**Hand-over after the customer visit: six-rotor toy drone**

The customer is a consumer brand that has its toys made under contract. They want a small six-rotor drone for beginners aged 14 and up, flown by radio indoors and in calm air outdoors, without blade guards. Volume is 50,000 a year.

What they need:
- Ready to fly, it fits a box of 240 × 210 × 65 mm inside and weighs no more than 85 g.
- It hovers for 6 minutes on their existing pack: 3.7 V, 500 mAh, 42 × 25 × 7.5 mm, 13 g, with a keyed two-pole plug. The pack is charged outside the drone. Users change it without tools and with no loose cover to lose.
- It lifts an optional 10 g camera, sold later with its own mount. Leave 20 mm between belly and floor for it.
- It survives 20 N straight down on the middle of the body (a hand, or a hard landing) and a 10 N downward knock on any rotor position.
- Radio range is 30 m at 2.4 GHz.
- The pilot can tell nose from tail in a dim room.
- A user can put a spare propeller on the right rotor without reading instructions.
- No wire shows outside.

Cost aim: 15 US dollars at the factory gate with the pack, but without transmitter and charger.

The maker is a toy moulder with hand-assembly benches. Their toolroom won't build a mould with more than one side slide, and their people solder only on an open bench, not inside a housing.

---

## What six minutes on that pack allows

The pack holds 0.5 Ah × 3.7 V = 1.85 Wh. With a fifth left in reserve, six minutes allows 1.48 Wh / 0.1 h ≈ 15 W in hover.

I set a mass budget of 65 g. The pieces as sized add up to an estimated 74 g, so I use 74 g for flight and 84 g with the camera.

| Case | Load |
|---|---|
| Hover, each rotor | 74 / 6 = 12.3 gf |
| Full thrust, each rotor | 0.23 N, taken as 0.25 N |
| Press on the body | 20 N |
| Knock on a pod | 10 N |

## Propeller size and drive

For a given thrust, torque rises with diameter and power falls with it. I take a brushed coreless motor of 7 × 20 mm, rated at 0.7 mN m, with the propeller straight on its 1 mm shaft.

| Option | Hover result | Verdict |
|---|---|---|
| 45 mm propeller | 15 × 55/45 = 18 W, 4.8 min | misses the flight time |
| **55 mm, direct** | 0.56 mN m; 0.64 with camera | chosen; with camera only 9% under the rating by estimate, so torque and motor heat must be measured |
| 65 mm, still fits the box | 0.64 × 65/55 = 0.76 mN m with camera | needs gears or larger, heavier motors |
| Brushless motors | efficient | six three-phase drivers, against the cost aim |

Hover is estimated at 21,500 rpm: 0.00056 N m × 2,250 rad/s × 6 = 7.6 W at the shafts, or 15 W from the pack at half efficiency. A fresh pack should give about 23 gf a rotor at 29,500 rpm and 1.1 mN m. That is above the rating, so full power is for bursts. The motor's own sintered bushes carry the shaft.

The rotors stand on a ring of 77 mm radius, which leaves 77 − 55 = 22 mm between neighbouring tips. The box would allow a radius of 89 mm, but that only lengthens six arms.

## Arms that end beside the board

Radial rear arms would meet the body about 25 mm behind the ring's centre, well aft of the flight board. I turn the rear arms to 71.5° and the middle pair to 18.5° from the cross axis. All six roots then fall along the board's flanks, and the wires run straight to its edge holes.

A 10 N knock bends a rear arm with 10 × 14 = 140 N mm at the neck and 10 × 63 = 630 N mm at the root. The arm therefore grows from 5.9 to about 12 mm deep. As a closed rectangular tube with 1.1 mm walls it sees about 3.5 MPa at both places. The real arm is rounded and split along its length, so the stress will be higher; ABS yields near 40 MPa.

## Two shells and a level seam

Exposed wires are ruled out, so the arms are hollow. A level seam opens all six arms and the body in one mould direction. Left and right halves would put the seam through the nose and split the battery bay.

A 0.6 mm lip locates the shells. Eight 1.4 × 4 mm screws close them: one 9.3 mm from each motor and two on the centreline.

All wiring stays with the upper shell. Forks hold the arm wires clear of the seam.

## Holding a motor without glue

Each can is pushed into a cup, where four ribs 6.9 mm across grip its 7 mm diameter. The can stands on the cup's floor, and its top lies against the upper shell's cap, which takes the thrust. The cup's flange is clamped between the shells. One cup serves all six places. The leads bend 1.35 mm below the can. An open floor would show them, and they would dip about 0.15 mm past a cup 12.9 mm long. So the cup is 14.2 mm long, and they turn in a blind pit in its floor, 1.6 mm deep over 0.9 mm of plastic. A cap window above them would show them too, so that quarter of the cap is solid. The other three windows, and four slots and three holes in the cup, let air past the motor.

## Legs for the camera's sake

The drone could stand on its motor cups, but each cup would have to be some 21 mm longer to leave the camera its 20 mm, and landings would go into the motors. Two bowed skids carry it instead. The door's face is then 28.9 mm above the floor and the latch tab 27.1 mm.

The feet touch 38.5 mm ahead of the ring's centre and 18.5 mm behind it. With 20 N at the centre, each rear foot takes 20 × 38.5/57/2 = 6.8 N. The foot stands 14.8 mm outboard, so the 4.4 mm leg sees 6.8 × 14.8 / 8.4 mm³ = 12 MPa. Polypropylene yields near 30.

## Changing the pack

A sliding cover gets lost, so the bay has a hinged door with a moulded spring latch. The bay is 9 mm deep for a 7.5 mm pack. Two 2 mm foam pads fill the 1.5 mm left and give if the pouch swells. The pack's middle sits 3.9 mm aft, against the forward arm roots.

The battery socket hangs on a 22 AWG pigtail, so users part the plug outside the bay. A rib nips the pigtail against the board to take the pull. The nip is only 0.1 mm, which moulding tolerances can use up, so its grip must be worked out and pull-tested.

## Nose, tail and spare propellers

The front propellers are orange, the others black. Two red light boards in the front arms and four green ones behind glow through the white wall. A sunk 3.2 mm ring marks each anticlockwise pod and the underside of each anticlockwise blade.

## Electronics

The 28 × 44 mm flight board carries controller, inertial sensor, radio and six motor switches, each with a 20 milliohm shunt: 1.5 A gives 30 mV. The aerial is a 31 mm wire, a quarter wave at 2.4 GHz, inside plastic. The slide switch in the tail cuts the logic supply, and pull-downs then hold the motors off.

## Materials and what each process asks

At 50,000 a year, moulds pay for every ABS and PP piece.

| Piece | Count | Material | Process and its demand |
|---|---|---|---|
| Upper shell | 1 | ABS | moulded; windows shut off between the mould halves, no slide |
| Lower shell | 1 | ABS | moulded; one slide for the hinge-pin holes |
| Battery door | 1 | ABS | moulded; one slide for the knuckle |
| Motor cup | 6 | PP | moulded; slots and air holes open downward, the leads' pit upward, no slide |
| Skid | 2 | PP | moulded; parting follows the legs, one slide for their ends |
| Propeller | 6 | PP | two moulds, one per hand, each run in two colours; bore 0.95 ± 0.03 mm, gauged |
| Flight board | 1 | FR4 | four layers, reflowed |
| Light board | 6 | FR4 | reflowed |
| Battery pad | 2 | foam | die-cut, self-adhesive |

Motors, pack, connector, switch, screws and the knurled hinge pin are bought.

## Assembly and service

1. Lay each motor's leads up its side and press it into its cup. Solder motors, lights, switch and pigtail to the loose board on the open bench, and test.
2. Lay the upper shell on its back. Screw in the board, glue in lights and switch, push in the cupped motors and press the wires into their forks.
3. Lower the other shell over the six cups and drive eight screws.
4. Plug in and screw on the skids.
5. Hang the padded door on its pin, fit the pack and close.
6. Press on the propellers with each cup backed from below.

Users change packs and propellers. For repairs, eight screws free the lower shell, with no wire tied to it once the pack is unplugged.

## Check against the brief

| Target | Verdict |
|---|---|
| 240 × 210 × 65 mm | met: 209 × 189 × 58.5 mm over turning blades |
| 85 g | to be tested: 74 g by estimate, 9 g over my own budget |
| 6 min hover | to be tested: with 0.13 A × 3.7 V = 0.5 W for logic and arm lights, 5.7 min with a fifth in reserve, 7.2 min to empty. To keep that reserve, the shells must lose mass |
| 10 g camera | to be tested: 6 × 23 / 84 = 1.6 times the weight |
| 20 mm under the belly | met: 27.1 mm at the latch tab |
| 20 N on the body | to be tested: legs at 12 MPa; skid tabs estimated to yield at 12 N a foot, against 6.8 N |
| 10 N on a rotor position | to be tested on the split arm |
| 30 m radio range | to be tested |
| Pack change without tools or loose cover | met as drawn: a finger opens the latch with about 3 N, the door stays on its pin, and the pack unplugs by hand to be charged outside. The latch's life isn't shown: its bend needs a strain sum and a cycling test |
| Nose from tail in the dark | to be tested through the white wall |
| Spare propeller on the right rotor | to be tested: the rings are only 0.12 mm deep |
| No wire outside | met: the motor leads reach 14.15 mm below the seam, inside cups whose pits end at 14.4 mm and undersides at 15.3 mm, and no cap has a window over them. The motors' cooling in these closed cups must be tested before the moulds are cut |
| One slide per mould, soldering on an open bench | met: no mould listed above has more than one, and all hand soldering is in step 1 |
| 15 dollars | not costed; brushed direct drive, one common cup and simple moulds serve it, but parts, moulding and labour must be added up before release |

Weak spots still open:
- A landing on one foot can bend a skid's tab and leg: 20 N there is over the tab's estimated 12 N, and puts 20 × 14.8 / 8.4 = 35 MPa in the leg, over its yield. The 2 mm tab and the 4.4 mm leg must both be made thicker.
- Full power draws about 9.2 A through a 9 A connector, which has a 15 A peak rating. Firmware must hold it to bursts, as long as a heat test of motors and connector allows. That limit isn't written yet, and the buyer must confirm that their pack and its plug can give this current.
- The belly has no fixing points for the camera, which hangs below a door that must still open. The lower shell needs points clear of the door, and the buyer must be asked how the mount will attach.
The gravest, with bare blades: rotors that run on after a lost link or a stall. The firmware is to stop all six motors when the link has been silent, or a shunt has read a stall, for half a second. It is still to be written, and both stops must be proven before any drone is sold.

design.py (build123d, millimetres) builds the pieces and their assembly, and ends with product, the parts list, where each made piece names the folder of its shop programs. Its other words: bodies: what moves as one, the first standing still; joins: how the copies of a body hold; joints: a tree, each at 0 in the pose drawn; after: joints that move first; holds_by: the pair that keeps a setting, or hand, or load; lifted: off the floor for this move; stops: copies that meet at the end of a range; cables: drawn only; order: each copy with the way it comes from, and how far; show: about six seconds of the product at work; limbs: a latch, tab or flap that bends as part of its piece; yearly: how many are made in a year; spec: the ratings, loads, sizes and flows of such a product; drives: what moves each axis; tools: tool points with their payload; balances: it walks, flies, swims or balances; tolerances: datums, sizes and fits that matter, by piece. Part 1 of 2:

FILE: design.py
"""Six-rotor toy drone. The nose points to -y; the shells' own z = 0 is the seam between them."""
import math
from bisect import bisect
from functools import cache
from itertools import accumulate

from build123d import *


SEAM = 43  # above the floor
WALL = 1.1
DRAFT = 1.0
LEAN = math.tan(math.radians(3))  # draft of the skins at the seam
LIP_HIGH, LIP_IN, LIP_PLAY = 0.6, 0.62, 0.1  # half-lap between the shells

# Rotors: bearing on the ring, hand (1 turns anticlockwise from above), angle at which the blades stand
RING = 77
ROTORS = {
    "front left": (-60, -1, 16),
    "left": (0, 1, -21),
    "rear left": (60, -1, -5),
    "rear right": (120, 1, -2),
    "right": (180, -1, 60),
    "front right": (240, 1, -27),
}

# Arms on the +x side: bearing of the motor, heading of the arm, heading of the pod's pillars
ARMS = {"front": (-60, -59, -70), "middle": (0, 18.5, 18.5), "rear": (60, 71.5, 71.5)}
COLLAR_R, COLLAR_TOP, COLLAR_DEEP = 7.5, 2.8, 2.1
# From the motor inward: distance, half width, top, depth, fullness above and below
NECK = [
    (0, COLLAR_R, COLLAR_TOP, COLLAR_DEEP, 4, 4),
    (3, 6.95, 2.8, 2.1, 3.7, 3.9),
    (6, 5.9, 2.9, 2.15, 3.1, 3.7),
    (9.5, 4.9, 3.0, 2.25, 2.5, 3.4),
    (14, 4.45, 3.15, 2.7, 2.2, 3.2),
]
ARM_ROWS = {
    "front": [(19, 4.9, 3.3, 3.7), (30, 5.8, 3.8, 6.1), (42, 6.5, 4.3, 8.6), (54, 6.8, 4.5, 10.5)],
    "middle": [(19, 4.7, 3.4, 3.5), (30, 5.3, 3.95, 5.2), (50, 6.3, 4.95, 7.7), (69, 7.2, 5.9, 9.6)],
    "rear": [(19, 4.7, 3.35, 3.5), (36, 5.55, 4.1, 5.4), (56, 6.4, 4.9, 6.6), (68, 6.5, 5.4, 7.0), (84, 4.8, 5.0, 7.2)],
}
# Slanted grooves: count, pitch, and the innermost one's two ends (from the motor, across the arm)
GROOVES = {
    "front": (3, 2.6, (41.4, -3.6), (42.8, 1.8)),
    "middle": (4, 2.9, (54.0, -1.4), (51.2, 3.2)),
    "rear": (3, 3.3, (58.2, -3.0), (51.2, 2.2)),
}
GROOVE_W, GROOVE_DEEP = 1.2, 0.4
NECK_LINES, NECK_LINE_AT, NECK_LINE_PITCH, NECK_LINE_W = 3, 13.8, 0.9, 0.4  # fine lines across each neck
MARK_D, MARK_W, MARK_DEEP = 3.2, 0.5, 0.12  # a sunk ring pairs the anticlockwise pods with their propellers
CHEEK_PROUD = 0.7
CHEEK = [(37, -8), (38.5, -4.0), (46, -4.5), (54, -4.7), (60, -4.5), (65, -3.3), (70, -3.2), (76, -3.8), (82, -3.8)]  # raised flank of the rear arms: its upper edge

# Body: y, half width, height of the shoulders, height and half width of the spine, width of the cove, fullness,
# and depth of the bowl
NOSE, TAIL = -43.8, 43
NOSE_ROUND, TAIL_ROUND = 7, 7
BODY = [
    (NOSE, 7.6, 1.7, 2.9, 2.9, 0.35, 2.3, 6),
    (-38, 10.0, 4.0, 6.2, 4.1, 0.35, 2.3, 10),
    (-33, 12.8, 6.0, 9.1, 5.9, 0.4, 2.3, 11.5),
    (-27, 16.5, 7.6, 12.2, 9.0, 0.5, 2.4, 11.8),
    (-20, 19.6, 8.2, 14.2, 10.4, 0.65, 2.6, 11),
    (-10, 20.9, 8.3, 15.4, 10.8, 0.8, 2.7, 9.5),
    (3, 19.3, 8.1, 15.0, 10.6, 0.85, 2.6, 9),
    (17, 16.2, 7.3, 13.4, 9.9, 0.8, 2.5, 8),
    (30, 12.7, 6.2, 11.2, 8.8, 0.75, 2.6, 7),
    (TAIL, 8.0, 5.0, 8.4, 6.6, 0.7, 2.8, 6),
]
SPINE_CROWN, BOWL_FULL = 0.2, 2.6
EYE = [(6.1, -36.4), (8.2, -35.0), (8.7, -33.4), (8.3, -31.7), (6.8, -33.8)]
CHEVRON_YS, CHEVRON_HALF, CHEVRON_RISE, CHEVRON_W = (-31.4, -28.7), 2.4, 2.2, 1.3

# Motor, coreless 7 x 20
MOTOR_D, MOTOR_L, SHAFT_D, SHAFT_OUT, MOTOR_NOSE, MOTOR_REAR = 7, 20, 1.0, 5, 2.5, 0.4
MOTOR_FACE = 7.2  # above the seam

# Cap over the motor
CAP_R, CAP_TOP, CAP_DRAFT = 5.3, MOTOR_FACE + WALL, 3
BEAD_R, BEAD_TOP = 6.0, 3.3
PILLAR_W, WINDOW_PAST = 2.6, 0.1
CAP_BORE_R, CAP_HOLE = 3.6, 3.0
CAP_GRIP_R, CAP_GRIP_L, FOOT_W, FOOT_NIP = 3.47, 3, 1.0, 0.04  # a rib in each pillar grips the can, and its foot nips the cup's flange

# Cup under the motor; its own z = 0 is the underside of its flange
CUP_SEAT = -1.1
CUP_R, CUP_L, CUP_SKIN = 5.0, 14.2, 0.9  # the skin closes the cup under the motor's leads
CUP_FLOOR = MOTOR_FACE - MOTOR_L - CUP_SEAT + CUP_L  # the can stands on the floor and reaches the cap
CUP_BORE_R, CUP_FLAT, CUP_GRIP_R, CUP_HOLE_R, CRUSH_RIB_W = 4.2, 3.55, 3.45, 2.6, 0.6
FLANGE_R, FLANGE_T, KEY_PLAY = 5.8, 0.8, 0.2  # a toe of the upper shell clocks the flange by its notch
FLUTE_W, FLUTE_DEEP = 2.4, 0.4
LEAD_IN = 0.3  # at the mouths of seats
SLOT_W, SLOT_HIGH = 1.6, 6.2

# Propeller; its own z = 0 is the end of the shaft
HUB_R, HUB_BOTTOM, HUB_DOME = 2.25, -3.2, 1.0
PROP_BORE, PROP_BORE_TOLERANCE = SHAFT_D - 0.05, 0.03  # press fit on the motor's shaft, tight at both limits
BLADE_EDGE = 0.45  # a land in place of a feather edge
# radius, leading edge y and z, trailing edge y and z, greatest thickness
BLADE = [
    (1, 1.3, 0.0, -1.4, -1.2, 1.1),
    (2.5, 1.7, 0.05, -1.8, -1.35, 1.1),
    (5, 2.3, 0.1, -2.7, -1.5, 1.05),
    (9, 3.1, 0.1, -3.8, -1.7, 1.0),
    (14, 3.6, 0.1, -4.4, -1.6, 1.0),
    (19, 3.8, 0.1, -4.3, -1.2, 0.95),
    (23, 3.5, 0.1, -3.7, -0.8, 0.95),
    (27.6, 3.0, 0.0, -3.0, -0.6, 0.9),
]
BLADE_ROUND = 5.5
BLADE_MARK_AT = 8  # the ring under each anticlockwise blade

# Skid: a rod loop whose legs swing outward and rake fore and aft
SKID_X, SKID_Y, SKID_HALF = 23.2, -10, 28.8
SKID_TOP, SKID_OUT, SKID_RAKE = -6.7, 14.8, 6
ROD_D, PEG_D = 3.8, 4.4
SKID_DROP = SEAM + SKID_TOP - ROD_D / 2
SKID_CORNER, SKID_BOW = 6.3, 8
LEG = [(-2, 0), (5, 0), (10, 1), (15, 4.6), (20, 9.6), (28, SKID_OUT), (38, SKID_OUT)]  # drop, swing
SEAT_D, SEAT_DEEP, SEAT_FLOOR, PEG_L = 6.6, 3, 1.4, 2.8  # the seat under an arm that takes a leg's end
PEG_DRAFT, PEG_PLAY = 0.6, 0.04  # peg and seat taper alike, a snug fit
SEAT_RIM = SKID_TOP - PEG_L
TAB_L, TAB_W, TAB_T, TAB_TURN = 4.4, 4, 2, 25  # beside each leg, screwed to the arm from below

# Belly: the battery bay, the pocket for the plug ahead of it, the door, and the chin that its latch catches on
BELLY_HALF, BELLY_REAR, BELLY_KNEE, BELLY_FRONT, BELLY_NOSE = 14.35, 26.7, -24.7, -32.5, 6.5
BAY_RIM, DECK, BAY_WALL, BAY_FRONT, CHIN_REAR, CHIN_TOP = -12.5, -3.5, 1.25, -28, -30.4, -7.5
DECK_WINDOW, DECK_WINDOW_YS = (17, 17, 2), (-6, 13.5)
DOOR_T, DOOR_GAP = 1.6, 0.4
DOOR_RIB_X, DOOR_RIB_L, DOOR_RIB_W, DOOR_RIB_HIGH = 12.3, 44, 1.0, 1.5
KEEL = BAY_RIM - DOOR_T  # the outer face of door and chin
VENTS, VENT_PITCH, VENT_Y, VENT_L, VENT_W = 3, 3.4, -4, 22, 1.6
KNUCKLE_R, KNUCKLE_HALF, LUG_X = 2.0, 5.2, 8.5
HINGE_Y, HINGE_Z = 29.8, KEEL + KNUCKLE_R
DOOR_SWING = 200.5  # it then lies against the tail

# Hinge pin: it slips through the near lug and the knuckle to the floor of the far lug; only the crests of its knurl bite
PIN_D, PIN_L, PIN_PLAY, PIN_HOLE = 1.5, 16, 0.2, 1.55
KNURL_D, KNURL_L, KNURL_TEETH = 1.65, 2.5, 12

# Latch: a U spring on the door, with a barb over the chin and a tab that a finger pushes aft with about 3 N
LATCH_W, LATCH_T, LATCH_GAP, LATCH_BEND_R, LATCH_BEND_Z = 9, 1.1, 1.6, 0.5, -3.8
LATCH_FRONT = CHIN_REAR + 0.2
LATCH_BEND_Y = LATCH_FRONT + LATCH_T + LATCH_GAP - LATCH_BEND_R - 0.1
BARB, BARB_RAMP, BARB_PLAY, LATCH_TAB = 0.8, 2.2, 0.15, 1.8
LATCH_PRESSED = 6  # degrees, at which the barb is 0.4 clear

# Battery, pouch cell 752540 with its taped board and its leads forward; two soft pads on the door hold it against the deck,
# squeezed by a quarter, and give when it swells
CELL_W, CELL_L, CELL_T, TAPE_L = 25, 38, 7.5, 4
PACK_FRONT = -17.1
CELL_FRONT = PACK_FRONT + TAPE_L
PAD_W, PAD_L, PAD_T, PAD_R, PAD_X = 5, 16, 2, 1.5, 8.8

# Keyed two-pole connector. The socket hangs on a pigtail of 30 mm, so the pair comes out of the bay to be parted,
# and is stowed across the pocket
SOCKET_BODY, SOCKET_MOUTH, SOCKET_PITCH, SOCKET_PIN, PLUG_GRIP = (5.9, 4.5, 7), (4.7, 3.3, 4.4), 2.0, 1.0, 5
STOW_X, STOW_Y, STOW_Z = 6, -23.3, BAY_RIM + SOCKET_BODY[1] / 2
PIGTAIL_GRIP_Y, PIGTAIL_NIP = -18, 0.1  # a rib on the deck nips the pigtail against the board, and takes its pull

# Tapping screws (diameter, length) and their bosses
SMALL_SCREW, LARGE_SCREW = (1.4, 4), (1.7, 6)
PILOT, SCREW_PLAY, TIP_ROOM = 0.8, 0.3, 0.6
BOSS_D, WELL_D = 3.2, 3.1
BOSS_FACE, HEAD_SEAT, WELL_RIM = -1.0, -2.2, -3.4
ARM_SCREW = 9.3  # from the motor
BODY_SCREWS = [(0, -38.3), (0, 34.6)]
SKID_PILOT_END = SEAT_RIM - TAB_T + LARGE_SCREW[1] + TIP_ROOM

# Flight board
BOARD_T, BOARD_Z = 0.8, 0.6
BOARD_FLANK = [(9.3, -33.5), (14, -24), (14, 10.5)]
BOARD_POSTS = [(hand * 10.8, y) for hand in (1, -1) for y in (-11.5, 7.3)]
BOARD_HOLE, WIRE_HOLE = 1.6, 0.6
# Solder holes on the +x side: motor plus and minus, light plus and minus
WIRE_PADS = {
    "front": [(12.0, -24.4), (11.2, -26.0), (10.4, -27.6), (9.6, -29.2)],
    "middle": [(12.4, -16.3), (12.4, -18.1), (12.4, -19.9), (12.4, -21.7)],
    "rear": [(12.4, 2.8), (12.4, 1.0), (12.4, -0.8), (12.4, -2.6)],
}
AERIAL_PAD = (0, 9)
SWITCH_PADS = [(-6.6, 9), (-4.6, 9)]
PIGTAIL_PADS, PIGTAIL_HOLE = [(-4, -15.8), (-2, -15.8)], 1.1  # plus and minus

# Power switch, glued into a cradle in the upper shell with its lever out of the tail
SWITCH_Y, SWITCH_Z, SWITCH_PLAY, CRADLE_Z = 38.7, -0.2, 0.2, 1.2
SLIDE_SWITCH_L = 8.5  # body length along the travel
SLIDE_SWITCH_W = 3.7  # body width
SLIDE_SWITCH_H = 3.5  # body height, along the lever
SLIDE_SWITCH_TURN = 90  # 0: lever opposite the pins, 90: square to them
SLIDE_SWITCH_MID = 1.85  # height of the body's middle above its base
SLIDE_SWITCH_LEVER = 4  # how far the lever stands out
SLIDE_SWITCH_LEVER_X = 2  # lever size along the travel
SLIDE_SWITCH_LEVER_Y = 1.5  # lever size across
SLIDE_SWITCH_TRAVEL = 2  # travel from one position to the next
SLIDE_SWITCH_WAYS = 2  # positions
SLIDE_SWITCH_PINS = [[-2.5, 0], [0, 0], [2.5, 0]]  # pins' places, x and y
SLIDE_SWITCH_PEGS = []  # x of the frame's solder legs, if it has them
SLIDE_SWITCH_PIN = 0.6  # pin width
SLIDE_SWITCH_PIN_OUT = 3.2  # pin length

# Light boards in the arms
LIGHT_AT, LIGHT_L, LIGHT_W, LIGHT_Z = 24, 10, 4.6, 1.5
LIGHT_PADS = [(-2.6, -1.05), (-2.6, 1.05)]
RIB_T = 1.1

# Wires
WIRE_D, LEAD_D = 0.5, 1.5  # 32 AWG in the arms, 22 AWG in silicone from the battery
WIRE_BEND, WIRE_Z, AERIAL_L = 3 * WIRE_D, -1.0, 31
LEAD_BEND = 3 * LEAD_D
WIRE_LEAVES = {"front": 41, "middle": 56, "rear": 56}  # where the wires turn from the arm to the board
# Forks in the upper shell pinch each pair of wires, clear of the seam and of the screw
FORKS = {"front": [35], "middle": [35, 48], "rear": [35, 48]}  # from the motor
NECK_FORK, NECK_WIRE_Z = ARM_SCREW - 1.2, 0.9
WIRE_LANE, FORK_SLOT, FORK_L, FORK_T, FORK_TIP, FORK_WIRE_Z = 2.1, 0.97, 1.5, 1.4, 0.3, 1.5

TOP, BOTTOM = (Align.CENTER, Align.CENTER, Align.MAX), (Align.CENTER, Align.CENTER, Align.MIN)


def between(rows, x):
    """The row at x, on curves that pass through the given rows and never overshoot them."""
    rates = [[(v - u) / (b[0] - a[0]) for u, v in zip(a, b)] for a, b in zip(rows, rows[1:])]
    slopes = [rates[0], *([2 * p * q / (p + q) if p * q > 0 else 0 for p, q in zip(a, b)] for a, b in zip(rates, rates[1:])), rates[-1]]
    k = min(max(bisect([r[0] for r in rows], x) - 1, 0), len(rows) - 2)
    h = rows[k + 1][0] - rows[k][0]
    t = (x - rows[k][0]) / h
    return [(1 + 2 * t) * (1 - t) ** 2 * a + t * (1 - t) ** 2 * h * p + t * t * (3 - 2 * t) * b + t * t * (t - 1) * h * q
            for a, b, p, q in zip(rows[k], rows[k + 1], slopes[k], slopes[k + 1])][1:]


def inset(rows, x, column, wall):
    """One size of the row at x, less a wall that is measured square to the skin."""
    slope = (between(rows, x + 0.1)[column] - between(rows, x - 0.1)[column]) / 0.2
    return between(rows, x)[column] - wall * math.hypot(1, slope)


def steps(a, b, count):
    return [a + (b - a) * k / count for k in range(count + 1)]


def polar(r, angle):
    return r * math.cos(math.radians(angle)), r * math.sin(math.radians(angle))


def arch(half, high, full, skirt, count):
    """Evenly spaced points (across, up) over an arch of height high(across); it runs on below the seam by skirt."""
    fine = [(half + LEAN * skirt, -skirt)]
    for t in steps(0, math.pi / 2, 150):
        across, rise = half * abs(math.cos(t)) ** (2 / full), math.sin(t) ** (2 / full)
        up = rise * high(across)
        fine.append((across * (1 - LEAN * up / half), up))
    run = [0, *accumulate(math.dist(a, b) for a, b in zip(fine, fine[1:]))]
    side = []
    for s in steps(0, run[-1], count)[:-1]:
        i = bisect(run, s) - 1
        side.append([a + (b - a) * (s - run[i]) / (run[i + 1] - run[i]) for a, b in zip(fine[i], fine[i + 1])])
    return [*side, (0, high(0)), *((-u, v) for u, v in side[::-1])]


def section(points):
    return Wire([Edge.make_spline([Vector(p) for p in points], parameters=list(range(len(points)))), Edge.make_line(points[-1], points[0])])


def prism(face, z0, z1):
    return Solid.extrude(face.moved(Pos(0, 0, z0)), (0, 0, z1 - z0))


def cone(r, z0, z1, draft=DRAFT, at=(0, 0)):
    """A round boss or pin of radius r at z0 that narrows toward z1."""
    way = Plane((*at, z0), x_dir=(1, 0, 0), z_dir=(0, 0, z1 - z0))
    return Solid.make_cone(r, r - abs(z1 - z0) * math.tan(math.radians(draft)), abs(z1 - z0), way) if draft else Solid.make_cylinder(r, abs(z1 - z0), way)


def half_space(side):
    return Solid.make_box(220, 200, 40, Plane((-110, -100, 0 if side > 0 else -40)))


def arm_place(kind, hand, heading=1):
    """Origin on the motor's axis, x outward along the arm; heading=2 turns x onto a pillar of the pod instead."""
    x, y = polar(RING, ARMS[kind][0])
    return Location((hand * x, y, 0), 90 - hand * (90 - ARMS[kind][heading]))


SIX = [("front", 1), ("middle", 1), ("rear", 1), ("rear", -1), ("middle", -1), ("front", -1)]  # in the order of ROTORS
PODS = [arm_place(kind, hand, 2) for kind, hand in SIX]
CUP_PLACES = [pod * Location((0, 0, CUP_SEAT), 135 - 45 * hand) for pod, (kind, hand) in zip(PODS, SIX)]
ARM_SCREWS = [tuple((arm_place(kind, hand) * Pos(-ARM_SCREW, 0)).position)[:2] for kind, hand in SIX]
SHELL_SCREWS = ARM_SCREWS + BODY_SCREWS
SKID_FEET = [(hand * SKID_X, SKID_Y + end * SKID_HALF) for hand in (1, -1) for end in (-1, 1)]
TAB_IN, TAB_BACK = polar(TAB_L, 90 - TAB_TURN)
SKID_SCREWS = [(hand * (SKID_X - TAB_IN), SKID_Y + end * (SKID_HALF - TAB_BACK)) for hand in (1, -1) for end in (-1, 1)]


def arm_rows(kind):
    return [(-NECK[1][0], *NECK[1][1:]), *NECK, *((*row, *NECK[-1][4:]) for row in ARM_ROWS[kind])]


def arm_stations(kind):
    return [*steps(0, 15, 10), 17, 19.5, 22.5, *steps(26, ARM_ROWS[kind][-1][0], 9)]


@cache
def arm(kind, side, wall=0.0):
    """Half an arm above (1) or below (-1) the seam, with its round collar; with wall, the room inside it."""
    rows, sections = arm_rows(kind), []
    skirt = 1.0 + 0.1 * list(ARMS).index(kind) + 0.4 * wall
    for s in arm_stations(kind):
        half, high, full = inset(rows, s, 0, wall), between(rows, s)[1 + (side < 0)] - wall, between(rows, s)[3 + (side < 0)]
        sections.append(section([(-s, u, side * v) for u, v in arch(half, lambda u: high, full, skirt, 10)]))
    crest = sections[0].edges().filter_by(GeomType.BSPLINE)[0].trim(0, 0.5)
    foot = Vector(0, 0, -side * skirt)
    collar = Face(Wire([crest, Edge.make_line(crest @ 1, foot), Edge.make_line(foot, crest @ 0)]))
    return Solid.make_loft(sections).fuse(Solid.revolve(collar, 180, Axis((0, 0, 0), (0, 0, -1))))


def body_stations(wall):
    """y, and the share of its full width that the body keeps there as it closes toward nose or tail."""
    turns = [math.radians(a) for a in (8, 17, 27, 38, 50, 63, 76)]
    nose = [(NOSE + wall + (NOSE_ROUND - wall) * (1 - math.cos(t)), math.sin(t)) for t in turns]
    tail = [(TAIL - wall - (TAIL_ROUND - wall) * (1 - math.cos(t) ** 0.85), math.sin(t) ** 0.85) for t in turns]
    return [*nose, *((y, 1) for y in steps(NOSE + NOSE_ROUND, TAIL - TAIL_ROUND, 36)), *tail[::-1]]


@cache
def body(side, wall=0.0):
    """The canopy with its spine (1) or the bowl under it (-1); with wall, the room inside."""
    sections = []
    for y, closed in body_stations(wall):
        half = closed * inset(BODY, y, 0, wall)
        shoulder, top, deep = ((1 - (1 - closed) ** 2) * inset(BODY, y, column, wall) for column in (1, 2, 6))
        spine, cove, full = between(BODY, y)[3:6]
        spine = (spine - 0.85 * wall) * (closed if y > 0 else 1)
        high = lambda u: shoulder + (top - shoulder) * (1 - SPINE_CROWN * (u / spine) ** 2) / (1 + math.exp((u - spine) / cove)) if side > 0 else deep
        points = arch(half, high, full if side > 0 else BOWL_FULL, (1.5 + 0.4 * wall) * (0.5 + 0.5 * closed), 26 if side > 0 else 12)
        sections.append(section([(u, y - LEAN * v * y / TAIL, side * v) for u, v in points]))
    return Solid.make_loft(sections)


@cache
def outline(wall):
    """The seam's outline, drawn in by wall."""
    flank = [(closed * inset(BODY, y, 0, wall), y) for y, closed in body_stations(wall)]
    with BuildSketch() as plan:
        with BuildLine():
            Spline(*flank)
            Spline(*[(-x, y) for x, y in flank])
            for x, y in (flank[0], flank[-1]):
                Line((x, y), (-x, y))
        make_face()
        for kind, hand in SIX:
            add(arm_outline(kind, wall).moved(arm_place(kind, hand)))
    return plan.face()


def arm_outline(kind, wall):
    flank = [(-s, inset(arm_rows(kind), s, 0, wall)) for s in arm_stations(kind)]
    with BuildSketch() as plan:
        with BuildLine():
            Spline(*flank)
            Spline(*[(x, -y) for x, y in flank])
            ThreePointArc(flank[0], (COLLAR_R - wall, 0), (0, wall - COLLAR_R))
            Line(flank[-1], (flank[-1][0], -flank[-1][1]))
        make_face()
    return plan.face()


def grooves(kind, hand):
    """What the slanted grooves take out of an arm's top."""
    count, pitch, *ends = GROOVES[kind]
    (x0, y0), (x1, y1) = ((-s, hand * across) for s, across in ends)
    with BuildPart() as tool:
        with BuildSketch(Plane.XY.offset(1.5)):
            with Locations(*[((x0 + x1) / 2 + k * pitch, (y0 + y1) / 2) for k in range(count)]):
                SlotOverall(math.hypot(x1 - x0, y1 - y0) + GROOVE_W / 2, GROOVE_W, rotation=math.degrees(math.atan2(y1 - y0, x1 - x0)))
        extrude(amount=6)
        add(arm(kind, 1, GROOVE_DEEP), mode=Mode.SUBTRACT)
    return tool.part


@cache
def neck_marks(kind, spin):
    """The fine lines across a neck, and the ring beside an anticlockwise pod."""
    with BuildPart() as tool:
        with BuildSketch(Plane.XY.offset(LIP_HIGH + 0.4)):
            with Locations((-NECK_LINE_AT, 0)), GridLocations(NECK_LINE_PITCH, 0, NECK_LINES, 1):
                Rectangle(NECK_LINE_W, 2 * COLLAR_R)
            if spin > 0:
                with Locations((-ARM_SCREW, 0)):
                    Circle(MARK_D / 2)
                    Circle(MARK_D / 2 - MARK_W, mode=Mode.SUBTRACT)
        extrude(amount=4)
        add(arm(kind, 1, MARK_DEEP), mode=Mode.SUBTRACT)
    return tool.part


def groove_backing(kind):
    """Keeps the wall's thickness under the grooves"""
    count, pitch, (s0, _), (s1, _) = GROOVES[kind]
    with BuildPart() as pad:
        with Locations((-max(s0, s1) - GROOVE_W, 0, 1.3)):
            Box(abs(s1 - s0) + (count - 1) * pitch + 2 * GROOVE_W, 2 * COLLAR_R, 6, align=(Align.MIN, Align.CENTER, Align.MIN))
        add(arm(kind, 1, WALL + GROOVE_DEEP), mode=Mode.SUBTRACT)
    return pad.part


def chevron_backing():
    """Keeps the wall's thickness under the chevrons"""
    with BuildPart() as pad:
        with BuildSketch(Plane.XY.offset(6)):
            with Locations((0, CHEVRON_YS[0] - 0.5)):
                Rectangle(2 * CHEVRON_HALF + 1, CHEVRON_YS[1] - CHEVRON_YS[0] + CHEVRON_RISE + 1.2, align=(Align.CENTER, Align.MIN))
        extrude(amount=9)
        add(body(1, WALL + GROOVE_DEEP), mode=Mode.SUBTRACT)
    return pad.part


def cheek(hand, side):
    """The raised flank of a rear arm."""
    edge = [(-s, hand * across) for s, across in CHEEK]
    with BuildPart() as flank:
        with BuildSketch(Plane.XY.offset(-0.5 * side)):
            with BuildLine():
                Spline(*edge[1:])
                Polyline(edge[1], edge[0], (edge[-1][0], -12 * hand), edge[-1])
            make_face()
        extrude(amount=12, dir=(0, 0, side))
        add(arm("rear", side, -CHEEK_PROUD), mode=Mode.INTERSECT)
    return flank.part


@cache
def cap():
    lean = math.tan(math.radians(CAP_DRAFT))
    with BuildPart() as part:
        with BuildSketch(Plane.XZ) as profile:
            Polygon((0, 1.5), (BEAD_R + 0.9, 1.5), (BEAD_R, BEAD_TOP), (CAP_R, BEAD_TOP), (CAP_R - lean * (CAP_TOP - BEAD_TOP), CAP_TOP), (0, CAP_TOP), align=None)
            fillet([v for v in profile.vertices() if v.X > CAP_R + 0.3 and v.Y > 2 or v.X > 1 and v.Y > CAP_TOP - 0.1], 0.4)
        revolve(axis=Axis.Z)
    return part.part


@cache
def nose_details():
    """The two eyes, which go through, and the two sunk chevrons."""
    with BuildPart() as eyes:
        with BuildSketch(Plane.XY.offset(1.5)):
            Polygon(*EYE, align=None)
        extrude(amount=8, taper=-1.5, dir=(0, 0, 1))
        mirror(about=Plane.YZ)
    with BuildPart() as chevrons:
        with BuildSketch(Plane.XY.offset(8)):
            with Locations(*[(0, y) for y in CHEVRON_YS]):
                Polygon((0, 0), (CHEVRON_HALF, CHEVRON_RISE - 0.3), (CHEVRON_HALF, CHEVRON_RISE + 0.2), (0, CHEVRON_W),
                        (-CHEVRON_HALF, CHEVRON_RISE + 0.2), (-CHEVRON_HALF, CHEVRON_RISE - 0.3), align=None)
        extrude(amount=7)
        add(body(1, GROOVE_DEEP), mode=Mode.SUBTRACT)
    return eyes.part, chevrons.part


@cache
def upper_skin():
    """All that the upper shell's outside encloses."""
    with BuildPart() as skin:
        add(body(1))
        for (kind, hand), (bearing, spin, angle) in zip(SIX, ROTORS.values()):
            limb = arm(kind, 1).cut(grooves(kind, hand)).cut(neck_marks(kind, spin))
            add((limb.fuse(cheek(hand, 1)) if kind == "rear" else limb).moved(arm_place(kind, hand)))
        with Locations(*PODS):
            add(cap())
        add(nose_details()[1], mode=Mode.SUBTRACT)
        add(nose_details()[0], mode=Mode.SUBTRACT)
        add(half_space(-1), mode=Mode.SUBTRACT)
    return skin.part


@cache
def cap_room(hand):
    """The bore for the motor, three windows between four pillars, and the shaft's hole. The quarter over the leads stays solid."""
    foot = LIP_HIGH + 0.3
    with BuildPart() as room:
        add(cone(CAP_R + WINDOW_PAST + (BEAD_TOP - foot) * math.tan(math.radians(CAP_DRAFT)), foot, MOTOR_FACE, CAP_DRAFT))
        for turn in (0, 90):
            with BuildSketch(Plane.XY.offset(MOTOR_FACE)):
                Rectangle(2 * COLLAR_R, PILLAR_W, rotation=turn)
            extrude(amount=-MOTOR_FACE, taper=DRAFT, mode=Mode.SUBTRACT)
        Box(COLLAR_R, COLLAR_R, 3 * MOTOR_FACE, align=(Align.MAX, Align.MIN if hand > 0 else Align.MAX, Align.CENTER), mode=Mode.SUBTRACT)
        add(cone(CAP_BORE_R + 0.08, foot - 0.1, MOTOR_FACE))
        add(cone(CAP_HOLE / 2, MOTOR_FACE, CAP_TOP + 0.5, 3))
    return room.part


@cache
def lever_slot():
    """Open to the rim at the tail, where the lower shell's lip closes it"""
    with BuildPart() as slot:
        with BuildSketch(Plane.XY.offset(-0.5)):
            with Locations((0, TAIL - 1.2)):
                Rectangle(SLIDE_SWITCH_LEVER_X + SLIDE_SWITCH_TRAVEL + 1.1, 3.6)
        extrude(amount=SWITCH_Z + SLIDE_SWITCH_MID + SLIDE_SWITCH_LEVER_Y / 2 + 1, taper=DRAFT)
    return slot.part


@cache
def upper_room():
    """The hollow of the upper shell, with the rebate for the lower shell's lip."""
    with BuildPart() as room:
        add(body(1, WALL).cut(chevron_backing()))
        for kind, hand in SIX:
            add(arm(kind, 1, WALL).cut(groove_backing(kind)).moved(arm_place(kind, hand)))
        add(prism(outline(LIP_IN - LIP_PLAY), -2.5, LIP_HIGH + LIP_PLAY))
        for pod, (kind, hand) in zip(PODS, SIX):
            add(cap_room(hand).moved(pod))
        add(lever_slot())
    return room.part


@cache
def arm_fittings(kind):
    """The two notched ribs that carry a light board."""
    with BuildPart() as ribs:
        with BuildSketch(Plane.XY.offset(LIGHT_Z - BOARD_T + 0.1)):
            with Locations(*[(-LIGHT_AT + end * (LIGHT_L - RIB_T - 0.4) / 2, 0) for end in (-1, 1)]):
                Rectangle(RIB_T, 12)
        extrude(amount=4, taper=-DRAFT)
        with Locations((-LIGHT_AT, 0, LIGHT_Z)):
            Box(LIGHT_L + 2, LIGHT_W + 0.2, 2, align=(Align.CENTER, Align.CENTER, Align.MAX), mode=Mode.SUBTRACT)
        add(arm(kind, 1, 0.7 * WALL), mode=Mode.INTERSECT)
    return ribs.part


@cache
def wire_forks(kind, hand):
    """Pairs of prongs along an arm; at the neck, the screw's boss stands for the inner prong."""
    prongs = [(NECK_FORK, 1, RIB_T), *((s, side, FORK_T) for s in FORKS[kind] for side in (1, -1))]
    with BuildPart() as forks:
        with BuildSketch(Plane.XY.offset(FORK_TIP)):
            for s, side, thick in prongs:
                with Locations((-s, hand * (WIRE_LANE + side * (FORK_SLOT + thick) / 2))):
                    Rectangle(FORK_L, thick)
        extrude(amount=6, taper=-0.6)
        tips = forks.edges().group_by(Axis.Z)[0].filter_by(Axis.X)
        chamfer([edge for edge in tips if abs(edge.center().Y - hand * WIRE_LANE) < FORK_SLOT], 0.2)
        add(arm(kind, 1, 0.7 * WALL), mode=Mode.INTERSECT)
    return forks.part


@cache
def pod_foot(toed):
    """One of four ribs that centre the can and clamp the cup's flange on its seat, drawn from that seat. A toe enters the flange's notch."""
    sole, head, heel = FLANGE_T - FOOT_NIP, MOTOR_FACE - CUP_SEAT + 0.3, FLANGE_R - 0.1
    ceiling, toe = COLLAR_TOP - WALL - CUP_SEAT + 0.3, CUP_R - FLUTE_DEEP + KEY_PLAY
    rib = [(CAP_GRIP_R + LEAD_IN, sole), (CAP_GRIP_R, head - CAP_GRIP_L), (CAP_GRIP_R, head), (toe - 0.5, head), (toe - 0.5, ceiling), (heel, ceiling)]
    end = [(heel, 0.1), (toe + 0.1, 0.1), (toe, sole)] if toed else [(heel, sole)]
    flank = [(FOOT_W / 2 - LEAD_IN, 0), (FOOT_W / 2, LEAD_IN), (FOOT_W / 2 + head * math.tan(math.radians(DRAFT)), head + LEAD_IN)]
    with BuildPart() as foot:
        with BuildSketch(Plane.XZ):
            Polygon(*rib, *end, align=None)
        extrude(amount=FOOT_W, both=True)
        with BuildSketch(Plane.YZ):
            Polygon(*flank, *[(-y, z) for y, z in flank[::-1]], align=None)
        extrude(amount=COLLAR_R, both=True, mode=Mode.INTERSECT)
    return foot.part


def switch_cradle():
    """Two crossed ribs from the tail's roof, notched for the switch."""
    with BuildPart() as cradle:
        with BuildSketch(Plane.XY.offset(CRADLE_Z)):
            with Locations((0, SWITCH_Y + 0.3)):
                Rectangle(3 * SLIDE_SWITCH_L, RIB_T)
            with Locations((0, BODY_SCREWS[1][1] + 1)):
                Rectangle(RIB_T, TAIL - BODY_SCREWS[1][1], align=(Align.CENTER, Align.MIN))
        extrude(amount=10, taper=-0.6)
        with Locations((0, SWITCH_Y, SWITCH_Z + SLIDE_SWITCH_W)):
            Box(SLIDE_SWITCH_L + SWITCH_PLAY, SLIDE_SWITCH_H + SWITCH_PLAY, SLIDE_SWITCH_W, align=TOP, mode=Mode.SUBTRACT)
        add(lever_slot(), mode=Mode.SUBTRACT)
        add(body(1, GROOVE_DEEP), mode=Mode.INTERSECT)
    return cradle.part


@cache
def upper_fittings():
    """Bosses for the shell screws, posts for the flight board, ribs for the light boards, forks, feet and the switch's cradle."""
    fittings = [cone(BOSS_D / 2, BOSS_FACE, NECK[3][2] - 0.55, -0.6, at) for at in ARM_SCREWS]
    fittings += [cone(BOSS_D / 2, BOSS_FACE, 16, -0.6, at) & body(1, GROOVE_DEEP) for at in BODY_SCREWS]
    fittings += [cone(BOSS_D / 2, BOARD_Z + BOARD_T, 16, -0.6, at) & body(1, GROOVE_DEEP) for at in BOARD_POSTS]
    fittings += [rib for kind, hand in SIX for ribs in (arm_fittings(kind), wire_forks(kind, hand)) for rib in ribs.moved(arm_place(kind, hand)).solids()]
    fittings += [pod_foot(turn == 180).moved(place * Rot(0, 0, turn)).solid() for place in CUP_PLACES for turn in range(0, 360, 90)]
    return fittings + switch_cradle().solids()


def pilot_holes():
    """In the body, the bosses are cored up to the wall."""
    d, length = SMALL_SCREW
    roof = body(1, WALL - 0.1)
    return [*(cone(PILOT * d / 2, BOSS_FACE - 0.5, HEAD_SEAT + length + TIP_ROOM - 0.05, 0.5, at) for at in ARM_SCREWS),
            *(cone(PILOT * d / 2, BOSS_FACE - 0.3, 16, 0.5, at) & roof for at in BODY_SCREWS),
            *(cone(PILOT * d / 2, BOARD_Z, 16, 0.5, at) & roof for at in BOARD_POSTS)]


@cache
def make_upper_shell():
    with BuildPart() as shell:
        add(upper_skin())
        add(upper_room(), mode=Mode.SUBTRACT)
        add(upper_fittings())
        add(pilot_holes(), mode=Mode.SUBTRACT)
    return shell.part


def belly_plan(wall=0.0, front=BELLY_FRONT - 1, rear=BELLY_REAR + 1):
    """The belly's outline drawn in by wall, as far as it lies between front and rear."""
    with BuildSketch() as plan:
        flank = [(BELLY_NOSE, BELLY_FRONT), (BELLY_HALF, BELLY_KNEE), (BELLY_HALF, BELLY_REAR)]
        Polygon(*flank, *[(-x, y) for x, y in flank[::-1]], align=None)
        for y, radius in ((BELLY_FRONT, 3), (BELLY_KNEE, 6), (BELLY_REAR, 2)):
            fillet([v for v in plan.vertices() if abs(v.Y - y) < 1e-6], radius)
        if wall:
            offset(amount=-wall)
        with Locations((0, (front + rear) / 2)):
            Rectangle(3 * BELLY_HALF, rear - front, mode=Mode.INTERSECT)
    return plan.face()


def belly(wall, z0, z1, taper, **ends):
    return Solid.extrude_taper(belly_plan(wall, **ends).moved(Pos(0, 0, z0)), (0, 0, z1 - z0), taper)


def chin():
    """The belly's fixed front, flush with the door; the latch's barb lies on top of it."""
    with BuildPart() as part:
        with BuildSketch(Plane.XY.offset(BAY_RIM)):
            add(belly_plan(rear=CHIN_REAR))
        extrude(amount=-DOOR_T)
        fillet(part.edges().group_by(Axis.Z)[0], 0.4)
    return part.part


def latch_room():
    """The hollow above the chin, open to the pocket."""
    return belly(BAY_WALL, BAY_RIM, DECK + BAY_WALL + 0.3, -0.6, rear=BAY_FRONT + 0.5)


def skid_bosses():
    """Beside each leg's seat, the boss for the tab's screw."""
    with BuildPart() as part:
        with BuildSketch(Plane.XY.offset(SEAT_RIM)):
            for foot, screw in zip(SKID_FEET, SKID_SCREWS):
                SlotCenterPoint([(a + b) / 2 for a, b in zip(foot, screw)], screw, TAB_W)
        extrude(amount=6, taper=-DRAFT)
    return part.part


def lugs():
    """The two hinge lugs behind the bay."""
    with BuildPart() as part:
        with BuildSketch(Plane.YZ.offset(KNUCKLE_HALF + 0.25)):
            with BuildLine():
                Polyline((HINGE_Y, HINGE_Z - KNUCKLE_R), (HINGE_Y - 0.3, HINGE_Z - KNUCKLE_R), (BELLY_REAR + 0.3, BAY_RIM + 0.1), (BELLY_REAR - 0.5, BAY_RIM + 0.1),
                         (BELLY_REAR - 0.5, -4), (HINGE_Y + KNUCKLE_R + 0.2, -4), (HINGE_Y + KNUCKLE_R, HINGE_Z))
                RadiusArc((HINGE_Y + KNUCKLE_R, HINGE_Z), (HINGE_Y, HINGE_Z - KNUCKLE_R), KNUCKLE_R)
            make_face()
        extrude(amount=LUG_X - KNUCKLE_HALF - 0.25, dir=(1, 0, 0))
        draft(part.faces().filter_by(Axis.X), Plane.XY.offset(HINGE_Z), -0.6)
        mirror(about=Plane.YZ)
    return part.part


def pin_hole(reach=PIN_L):
    """Through the +x lug, with a lead-in, and blind in the other."""
    r = PIN_HOLE / 2
    with BuildPart() as hole:
        with BuildSketch():
            Polygon((LUG_X - PIN_L, 0), (LUG_X - PIN_L, r), (LUG_X - LEAD_IN, r), (LUG_X + 0.1, r + LEAD_IN), (reach, r + LEAD_IN), (reach, 0), align=None)
        revolve(axis=Axis.X)
    return hole.part.moved(Pos(0, HINGE_Y, HINGE_Z))


@cache
def bay():
    """The room for the battery, the rib that it stops at, and the pocket, which is open above for the pigtail."""
    top = DECK + BAY_WALL + 0.5
    with BuildPart() as room:
        add(belly(BAY_WALL - 0.02, BAY_RIM - 1, top, DRAFT, front=BAY_FRONT))
        with Locations((0, PACK_FRONT - RIB_T, DECK)):
            Box(3 * BELLY_HALF, 2 * BELLY_REAR, 3, align=(Align.CENTER, Align.MIN, Align.MIN), mode=Mode.SUBTRACT)
        with BuildSketch(Plane.XY.offset(top + 0.5)):
            with Locations((0, PACK_FRONT - RIB_T)):
                Rectangle(2 * BELLY_HALF, RIB_T + 0.2)
        extrude(amount=DECK - top - 3, taper=DRAFT, mode=Mode.SUBTRACT)
    return room.part


def pigtail_grip():
    with BuildPart() as rib:
        with BuildSketch(Plane.XY.offset(BOARD_Z - LEAD_D + PIGTAIL_NIP)):
            with Locations(((PIGTAIL_PADS[0][0] + PIGTAIL_PADS[1][0]) / 2, PIGTAIL_GRIP_Y)):
                Rectangle(3 * SOCKET_PITCH, RIB_T)
        extrude(amount=-2, taper=-DRAFT)
        fillet(rib.edges().group_by(Axis.Z)[-1].filter_by(Axis.X), 0.4)
    return rib.part


@cache
def lower_holes():
    """What passes through the lower shell from below: screw holes, and the deck's windows for air."""
    with BuildPart() as tool:
        add([cone((SMALL_SCREW[0] + SCREW_PLAY) / 2, HEAD_SEAT - 0.5, BOSS_FACE + 0.4, 0, at) for at in SHELL_SCREWS])
        with BuildSketch(Plane.XY.offset(DECK - 0.5)):
            with Locations(*[(0, y) for y in DECK_WINDOW_YS]):
                RectangleRounded(*DECK_WINDOW)
        extrude(amount=BAY_WALL + 1, taper=3)
    return tool.part


def skid_seat(at):
    r = (PEG_D + PEG_PLAY) / 2
    return cone(r, SEAT_RIM - TAB_T, SEAT_RIM + SEAT_DEEP, PEG_DRAFT, at).fuse(cone(r + LEAD_IN + 0.1, SEAT_RIM - 0.2, SEAT_RIM + 0.7, 35, at))


@cache
def lower_skin():
    """All that the lower shell's outside encloses."""
    with BuildPart() as skin:
        add(body(-1))
        for kind, hand in SIX:
            add((arm(kind, -1).fuse(cheek(hand, -1)) if kind == "rear" else arm(kind, -1)).moved(arm_place(kind, hand)))
        add(half_space(1), mode=Mode.SUBTRACT)
        add(belly(0, BAY_RIM, -1, -0.6))
        add(lugs())
        add(chin())
        add([cone(SEAT_D / 2 + 0.2, -2.5, SEAT_RIM, 2, at) for at in SKID_FEET])
        add(skid_bosses())
        add([cone(WELL_D / 2 + 0.9, -0.8, WELL_RIM, 3, at) for at in ARM_SCREWS])
        add(bay(), mode=Mode.SUBTRACT)
        add([skid_seat(at) for at in SKID_FEET], mode=Mode.SUBTRACT)
        add([cone(PILOT * LARGE_SCREW[0] / 2, SEAT_RIM - 0.5, SKID_PILOT_END, 0.5, at) for at in SKID_SCREWS], mode=Mode.SUBTRACT)
        add([cone(WELL_D / 2, HEAD_SEAT, BAY_RIM, -DRAFT, at) for at in SHELL_SCREWS], mode=Mode.SUBTRACT)
        add(lower_holes(), mode=Mode.SUBTRACT)
    return skin.part


@cache
def cup_seat():
    """The recess for a cup's flange, and under it a round hole with a lead-in."""
    with BuildPart() as seat:
        add(cone(CUP_R + 0.12, CUP_SEAT, CUP_SEAT - 1.5, 0))
        add(cone(CUP_R + 0.12 + LEAD_IN, CUP_SEAT, CUP_SEAT - 0.6, 35))
        add(cone(FLANGE_R + 0.15, CUP_SEAT, 0.9, -DRAFT))
    return seat.part


@cache
def lower_room():
    """The hollow of the lower shell, round the bay and the screw wells."""
    with BuildPart() as room:
        add(body(-1, WALL))
        for kind, hand in SIX:
            add(arm(kind, -1, WALL).moved(arm_place(kind, hand)))
        add(belly(-0.05, BAY_RIM, DECK + BAY_WALL, 0.6, front=BAY_FRONT + 0.6), mode=Mode.SUBTRACT)
        add(belly(-0.1, BAY_RIM, CHIN_TOP, 0.6, rear=BAY_FRONT + 1), mode=Mode.SUBTRACT)
        add([cone(WELL_D / 2 + 0.8, BOSS_FACE, BAY_RIM, -DRAFT, at) for at in SHELL_SCREWS], mode=Mode.SUBTRACT)
        add([cone(1.9, SEAT_RIM + SEAT_DEEP + SEAT_FLOOR, -2, -DRAFT, at) for at in SKID_FEET])
        add([cone(TAB_W / 2 - 0.15, SKID_PILOT_END + SEAT_FLOOR, SEAT_RIM, -DRAFT, at) for at in SKID_SCREWS], mode=Mode.SUBTRACT)
        add(pigtail_grip(), mode=Mode.SUBTRACT)
        add(latch_room())
        with Locations(*PODS):
            add(cup_seat())
    return room.part


def lip():
    return prism(outline(LIP_IN), 0, LIP_HIGH)


@cache
def make_lower_shell():
    with BuildPart() as shell:
        add(lower_skin())
        add(lip())
        add(lower_room(), mode=Mode.SUBTRACT)
        add(pin_hole(), mode=Mode.SUBTRACT)
    return shell.part


@cache
def make_battery_door():
    """Drawn where it lies shut, under the bay."""
    with BuildPart() as door:
        with BuildSketch(Plane.XY.offset(BAY_RIM)):
            add(belly_plan(front=CHIN_REAR + DOOR_GAP))
        extrude(amount=-DOOR_T)
        fillet(door.edges().group_by(Axis.Z)[0], 0.4)
        with Locations((0, LATCH_FRONT + LATCH_T + LATCH_GAP, BAY_RIM)):
            Box(LATCH_W + 2, 5, 5, align=(Align.CENTER, Align.MAX, Align.CENTER), mode=Mode.SUBTRACT)
        add(latch())
        with BuildSketch(Plane.XY.offset(BAY_RIM)):
            with GridLocations(2 * DOOR_RIB_X, 0, 2, 1):
                SlotOverall(DOOR_RIB_L, DOOR_RIB_W, rotation=90)
        extrude(amount=DOOR_RIB_HIGH, taper=DRAFT)
        with BuildSketch(Plane.XY.offset(BAY_RIM)):
            with Locations((0, BELLY_REAR - 1)):
                Rectangle(2 * KNUCKLE_HALF, HINGE_Y - BELLY_REAR + 1, align=(Align.CENTER, Align.MIN))
        extrude(amount=-DOOR_T)
        add(knuckle())
        add(door_holes(), mode=Mode.SUBTRACT)
        add(knuckle_bore(), mode=Mode.SUBTRACT)
    return door.part


def latch_gap():
    """The inside of the latch's U, seen from the side."""
    front, rear = LATCH_FRONT + LATCH_T, LATCH_FRONT + LATCH_T + LATCH_GAP
    bend = [(LATCH_BEND_Y + side * LATCH_BEND_R, LATCH_BEND_Z) for side in (-1, 1)]
    with BuildSketch() as gap:
        with BuildLine():
            Polyline(bend[0], (front, BAY_RIM), (rear, BAY_RIM), bend[1])
            ThreePointArc(bend[1], (LATCH_BEND_Y, LATCH_BEND_Z + LATCH_BEND_R), bend[0])
        make_face()
    return gap.face()


def latch():
    """The front leg leans aft, to clear the chin as the door swings."""
    r, catch, tip = LATCH_BEND_R + LATCH_T, BAY_RIM + BARB_PLAY, KEEL - LATCH_TAB
    bend = [(LATCH_BEND_Y + side * r, LATCH_BEND_Z) for side in (-1, 1)]
    with BuildPart() as spring:
        with BuildSketch(Plane.YZ):
            with BuildLine():
                Polyline(bend[0], (LATCH_FRONT + 0.1, catch + BARB_RAMP), (LATCH_FRONT - BARB, catch + 0.4), (LATCH_FRONT - BARB, catch), (LATCH_FRONT, catch),
                         (LATCH_FRONT + 0.05, tip), (LATCH_FRONT + LATCH_T - 0.05, tip), (LATCH_FRONT + LATCH_T, BAY_RIM), (LATCH_FRONT + 2 * LATCH_T + LATCH_GAP, BAY_RIM), bend[1])
                ThreePointArc(bend[1], (LATCH_BEND_Y, LATCH_BEND_Z + r), bend[0])
            make_face()
            add(latch_gap(), mode=Mode.SUBTRACT)
        extrude(amount=LATCH_W, both=True)
        with BuildSketch(Plane.XZ.offset(-LATCH_BEND_Y)):  # its flanks have draft both ways from the door's face
            flank = [(LATCH_W / 2 - 0.1, tip - 1), (LATCH_W / 2, BAY_RIM), (LATCH_W / 2 - 0.2, 0)]
            Polygon(*flank, *[(-x, z) for x, z in flank[::-1]], align=None)
        extrude(amount=LATCH_W, both=True, mode=Mode.INTERSECT)
    return spring.part


def knuckle():
    with BuildPart() as part:
        with BuildSketch(Plane.YZ) as profile:
            with Locations((HINGE_Y, HINGE_Z)):
                Rectangle(2 * KNUCKLE_R, 2 * KNUCKLE_R)
            fillet(profile.vertices().group_by(Axis.Y)[-1], KNUCKLE_R - 0.2)
            fillet(profile.vertices().group_by(Axis.Y)[0].sort_by(Axis.X)[-1], DOOR_T - 0.1)
        extrude(amount=KNUCKLE_HALF, both=True)
    return part.part


def knuckle_bore(reach=PIN_L):
    """A running fit on the pin, with draft toward +x."""
    return Location((0, HINGE_Y, HINGE_Z), (0, 90, 0)) * cone((PIN_D + PIN_PLAY) / 2, -KNUCKLE_HALF - 0.5, reach, -0.55)


def door_holes():
    """Vents for the battery"""
    with BuildPart() as tool:
        with BuildSketch(Plane.XY.offset(BAY_RIM)):
            with Locations((0, VENT_Y)), GridLocations(VENT_PITCH, 0, VENTS, 1):
                SlotOverall(VENT_L, VENT_W, rotation=90)
        extrude(amount=-DOOR_T)
    return tool.part


@cache
def make_motor_cup():
    with BuildPart() as cup:
        add(cone(CUP_R, 0, -CUP_L, 1.1))
        chamfer(cup.edges().group_by(Axis.Z)[0], 0.3)
        add(flutes(), mode=Mode.SUBTRACT)
        Cylinder(FLANGE_R, FLANGE_T, align=(Align.CENTER, Align.CENTER, Align.MIN))
        with Locations((FLUTE_DEEP - CUP_R - 0.1, 0, 0)):
            Box(2, FOOT_W + KEY_PLAY, FLANGE_T, align=(Align.MAX, Align.CENTER, Align.MIN), mode=Mode.SUBTRACT)
        add(cup_room(), mode=Mode.SUBTRACT)
        add(cup_openings(), mode=Mode.SUBTRACT)
    return cup.part


@cache
def flutes():
    with BuildPart() as tool:
        with BuildSketch():
            with PolarLocations(CUP_R - FLUTE_DEEP + 1, 4):
                Rectangle(2, FLUTE_W)
        extrude(amount=-CUP_L - 1, taper=-1)
    return tool.part


@cache
def cup_room():
    """Four lobes for air and leads, between four flats whose crush ribs grip the can"""
    floor = -CUP_L + CUP_FLOOR
    with BuildPart() as room:
        add(cone(CUP_BORE_R, FLANGE_T, floor, 0.6))
        with BuildSketch(Plane.XY.offset(floor)):
            with PolarLocations(CUP_FLAT + 1, 4):
                Rectangle(2, 2 * FLUTE_W)
        extrude(amount=FLANGE_T - floor, taper=0.6, mode=Mode.SUBTRACT)
        with BuildSketch(Plane.XY.offset(floor)):
            with PolarLocations(CUP_GRIP_R + 0.5, 4):
                Rectangle(1, CRUSH_RIB_W)
        extrude(amount=FLANGE_T - floor, mode=Mode.SUBTRACT)
        add(cone(CUP_GRIP_R + 0.4, FLANGE_T, FLANGE_T - 0.8, 30))  # lead-in
    return room.part


@cache
def cup_openings():
    """A blind pit in the floor, where the leads turn up into their lobe; an air hole under each other lobe, and four slots clear of the pit."""
    floor, pit = CUP_FLOOR - CUP_L, CUP_SKIN - CUP_L
    with BuildPart() as tool:
        add(cone(CUP_HOLE_R, floor + 0.5, pit))
        with BuildSketch(Plane.XY.offset(pit)):
            with Locations(Location((*polar(CUP_HOLE_R, 45), 0), 45)):
                Rectangle(2.76, 1.14)
        extrude(amount=floor + 0.2 - pit, taper=-DRAFT)
        with BuildSketch(Plane.XY.offset(-CUP_L - 1)):
            with Locations(*[Location((*polar(3.65, turn), 0), turn) for turn in (135, 225, 315)]):
                Rectangle(0.7, 1.6)
        extrude(amount=CUP_FLOOR + 1.3, taper=DRAFT)
        for turn in range(0, 360, 90):
            with BuildSketch(Plane.YZ.rotated((0, 0, turn)).offset(CUP_HOLE_R + 0.8)) as slot:
                with Locations((0, -CUP_L - 1)):
                    Trapezoid(SLOT_W + 0.2, SLOT_HIGH + 1, 87.5, align=(Align.CENTER, Align.MIN))
                fillet(slot.vertices().group_by(Axis.Y)[-1], 0.55)
            extrude(amount=3)
    return tool.part


def blade_rows(hand):
    """Leading edge, trailing edge and thickness of each section, closing toward a round tip."""
    tip = BLADE[-1][0]
    turns = [math.radians(a) for a in (74, 58, 44, 31, 20, 10)]
    stations = [*((r, 1) for r in steps(BLADE[0][0], tip - BLADE_ROUND, 12)), *((tip - BLADE_ROUND * (1 - math.cos(t)), math.sin(t)) for t in turns)]
    for r, closed in stations:
        y0, z0, y1, z1, thick = between(BLADE, r)
        lead, trail = Vector(r, hand * y0, z0), Vector(r, hand * y1, z1)
        middle = (lead + trail) / 2
        yield middle + (lead - middle) * closed, middle + (trail - middle) * closed, BLADE_EDGE + (thick - BLADE_EDGE) * closed


def blade(hand):
    """A flat-bottomed aerofoil with a small land at each edge."""
    sections, land = [], Vector(0, 0, BLADE_EDGE / 2)
    for lead, trail, thick in blade_rows(hand):
        back = [lead + (trail - lead) * t + land + Vector(0, 0, (thick - BLADE_EDGE) * rise) for t, rise in ((0, 0), (0.12, 0.6), (0.4, 1), (0.72, 0.8), (1, 0))]
        sections.append(Wire([Edge.make_spline(back, parameters=[0, 0.16, 0.42, 0.72, 1]), Edge.make_line(trail + land, trail - land),
                              Edge.make_line(trail - land, lead - land), Edge.make_line(lead - land, lead + land)]))
    return Solid.make_loft(sections)


def blade_mark():
    """The ring under an anticlockwise blade."""
    with BuildPart() as tool:
        with BuildSketch(Plane.XY.offset(HUB_BOTTOM)):
            with Locations((BLADE_MARK_AT, 0)):
                Circle(MARK_D / 2)
                Circle(MARK_D / 2 - MARK_W, mode=Mode.SUBTRACT)
        extrude(amount=-HUB_BOTTOM + 1)
        add(blade(1).moved(Pos(0, 0, MARK_DEEP)), mode=Mode.SUBTRACT)
    return tool.solids().sort_by(Axis.Z)[0]

@cache
def make_propeller(hand):
    with BuildPart() as propeller:
        with BuildSketch(Plane.XZ):
            with BuildLine():
                Polyline((0, HUB_DOME + HUB_R), (0, 0), (PROP_BORE / 2, 0), (PROP_BORE / 2, HUB_BOTTOM + 0.3), (PROP_BORE / 2 + 0.3, HUB_BOTTOM),
                         (HUB_R - 0.1, HUB_BOTTOM), (HUB_R, -1.6), (HUB_R, HUB_DOME))
                RadiusArc((HUB_R, HUB_DOME), (0, HUB_DOME + HUB_R), -HUB_R)
            make_face()
        revolve(axis=Axis.Z)
        with PolarLocations(0, 2):
            add(blade(hand).cut(blade_mark()) if hand > 0 else blade(hand))
    return propeller.part


def make_propeller_cw():
    return make_propeller(-1)


def make_propeller_ccw():
    return make_propeller(1)


def skid_path():
    """The rod seen from the side (y, drop), from the top of one leg to the top of the other."""
    knee, flat = SKID_DROP - SKID_CORNER, SKID_HALF + SKID_RAKE - SKID_CORNER
    rake = [(0, 0), (PEG_L + TAB_T, 0), (knee - 0.5, SKID_RAKE), (SKID_DROP, SKID_RAKE)]
    half = [(SKID_HALF + between(rake, drop)[0], drop) for drop in steps(0, knee, 16)]
    half += [(flat + SKID_CORNER * math.cos(t), knee + SKID_CORNER * math.sin(t)) for t in steps(0, math.pi / 2, 5)[1:]]
    half += [(y, SKID_DROP - SKID_BOW * math.cos(math.pi / 2 * y / flat) ** 2) for y in steps(flat, 0, 14)[1:]]
    return half + [(-y, drop) for y, drop in half[-2::-1]]


@cache
def skid_rod():
    """Round sections whose widest line follows the legs' swing, so that the rod draws along x."""
    path, sections = skid_path(), []
    swing = lambda drop: between(LEG, drop)[0]
    root = PEG_L + TAB_T
    thickness = [(0, PEG_D - 2 * root * math.tan(math.radians(PEG_DRAFT))), (root, PEG_D), (8, PEG_D), (22, ROD_D), (38, ROD_D)]
    for k, (y, drop) in enumerate(path):
        way = (Vector(path[min(k + 1, len(path) - 1)]) - Vector(path[max(k - 1, 0)])).normalized()
        r, slope = between(thickness, drop)[0] / 2, swing(drop + 0.5) - swing(drop - 0.5)
        ring = []
        for turn in range(0, 360, 45):
            out, across = polar(r, turn)
            across /= math.hypot(1, slope * way.X)
            low = drop - across * way.X
            ring.append(Vector(swing(low) + out * math.hypot(1, slope), y + across * way.Y, -low))
        turning = [(ring[2] - ring[6]) * (way * math.pi / 8) for way in (1, -1)]
        sections.append(Wire([Edge.make_spline(ring[:5], turning, parameters=list(range(5)), scale=False),
                              Edge.make_spline([*ring[4:], ring[0]], turning[::-1], parameters=list(range(5)), scale=False)]))
    return Solid.make_loft(sections)


def skid_tabs():
    with BuildPart() as tabs:
        with BuildSketch(Plane.XY.offset(-PEG_L)):
            for end in (-1, 1):
                screw = (-TAB_IN, end * (SKID_HALF - TAB_BACK))
                SlotCenterPoint((-TAB_IN / 2, end * (SKID_HALF - TAB_BACK / 2)), screw, TAB_W)
                with Locations(screw):
                    Circle((LARGE_SCREW[0] + SCREW_PLAY) / 2, mode=Mode.SUBTRACT)
        extrude(amount=-TAB_T)
    return tabs.part


@cache
def make_skid():
    with BuildPart() as skid:
        add(skid_rod())
        add(skid_tabs())
    return skid.part


BOARD_OUTLINE = [*BOARD_FLANK, *[(-x, y) for x, y in BOARD_FLANK[::-1]]]


def make_flight_board():
    with BuildPart() as board:
        with BuildSketch():
            Polygon(*BOARD_OUTLINE, align=None)
            with Locations(*BOARD_POSTS):
                Circle(BOARD_HOLE / 2, mode=Mode.SUBTRACT)
            with Locations(AERIAL_PAD, *SWITCH_PADS, *[(hand * x, y) for kind, hand in SIX for x, y in WIRE_PADS[kind]]):
                Circle(WIRE_HOLE / 2, mode=Mode.SUBTRACT)
            with Locations(*PIGTAIL_PADS):
                Circle(PIGTAIL_HOLE / 2, mode=Mode.SUBTRACT)
        extrude(amount=BOARD_T)
    return board.part


def make_light_board():
    with BuildPart() as board:
        with BuildSketch():
            Rectangle(LIGHT_L, LIGHT_W)
            with Locations(*LIGHT_PADS):
                Circle(WIRE_HOLE / 2, mode=Mode.SUBTRACT)
        extrude(amount=BOARD_T)
    return board.part


def make_red_light_board():
    return make_light_board()


def make_green_light_board():
    return make_light_board()


def make_battery_pad():
    with BuildPart() as pad:
        with BuildSketch():
            RectangleRounded(PAD_L, PAD_W, PAD_R)
        extrude(amount=PAD_T)
    return pad.part


def make_motor_can():
    with BuildPart() as can:
        Cylinder(MOTOR_D / 2, MOTOR_L, align=TOP)
        fillet(can.edges().group_by(Axis.Z)[-1], 0.4)
        Cylinder(MOTOR_NOSE / 2, 0.5, align=BOTTOM)  # front bush
        with Locations((0, 0, -MOTOR_L)):
            Cylinder(MOTOR_D / 2 - 0.5, MOTOR_REAR, align=BOTTOM, mode=Mode.SUBTRACT)  # the brush cap lies inside the rolled rim
        with PolarLocations(MOTOR_D * 0.3, 3, 90):
            Hole(0.35, 0.6)  # vent dimples
        with Locations((0, 0, 0.5)):
            Hole(SHAFT_D / 2 + 0.03, MOTOR_L - 1.5)
    return can.part


def make_motor_shaft():
    with BuildPart() as shaft:
        with Locations((0, 0, SHAFT_OUT)):
            Cylinder(SHAFT_D / 2, SHAFT_OUT + MOTOR_L - 3, align=TOP)
        chamfer(shaft.edges().group_by(Axis.Z)[-1], 0.1)
    return shaft.part


def make_battery_cell():
    with BuildPart() as cell:
        Box(CELL_W, CELL_L, CELL_T, align=(Align.CENTER, Align.MIN, Align.MIN))
        fillet(cell.edges().filter_by(Axis.Y), CELL_T * 0.3)  # the folded sides
        chamfer(cell.faces().sort_by(Axis.Y)[-1].edges(), 0.6)
    return cell.part


def make_battery_tape():
    with BuildPart() as tape:
        with Locations((0, -TAPE_L / 2, CELL_T / 2)):
            Box(CELL_W - 2, TAPE_L, CELL_T - 1)
        fillet(tape.edges().filter_by(Axis.X), 0.8)
    return tape.part
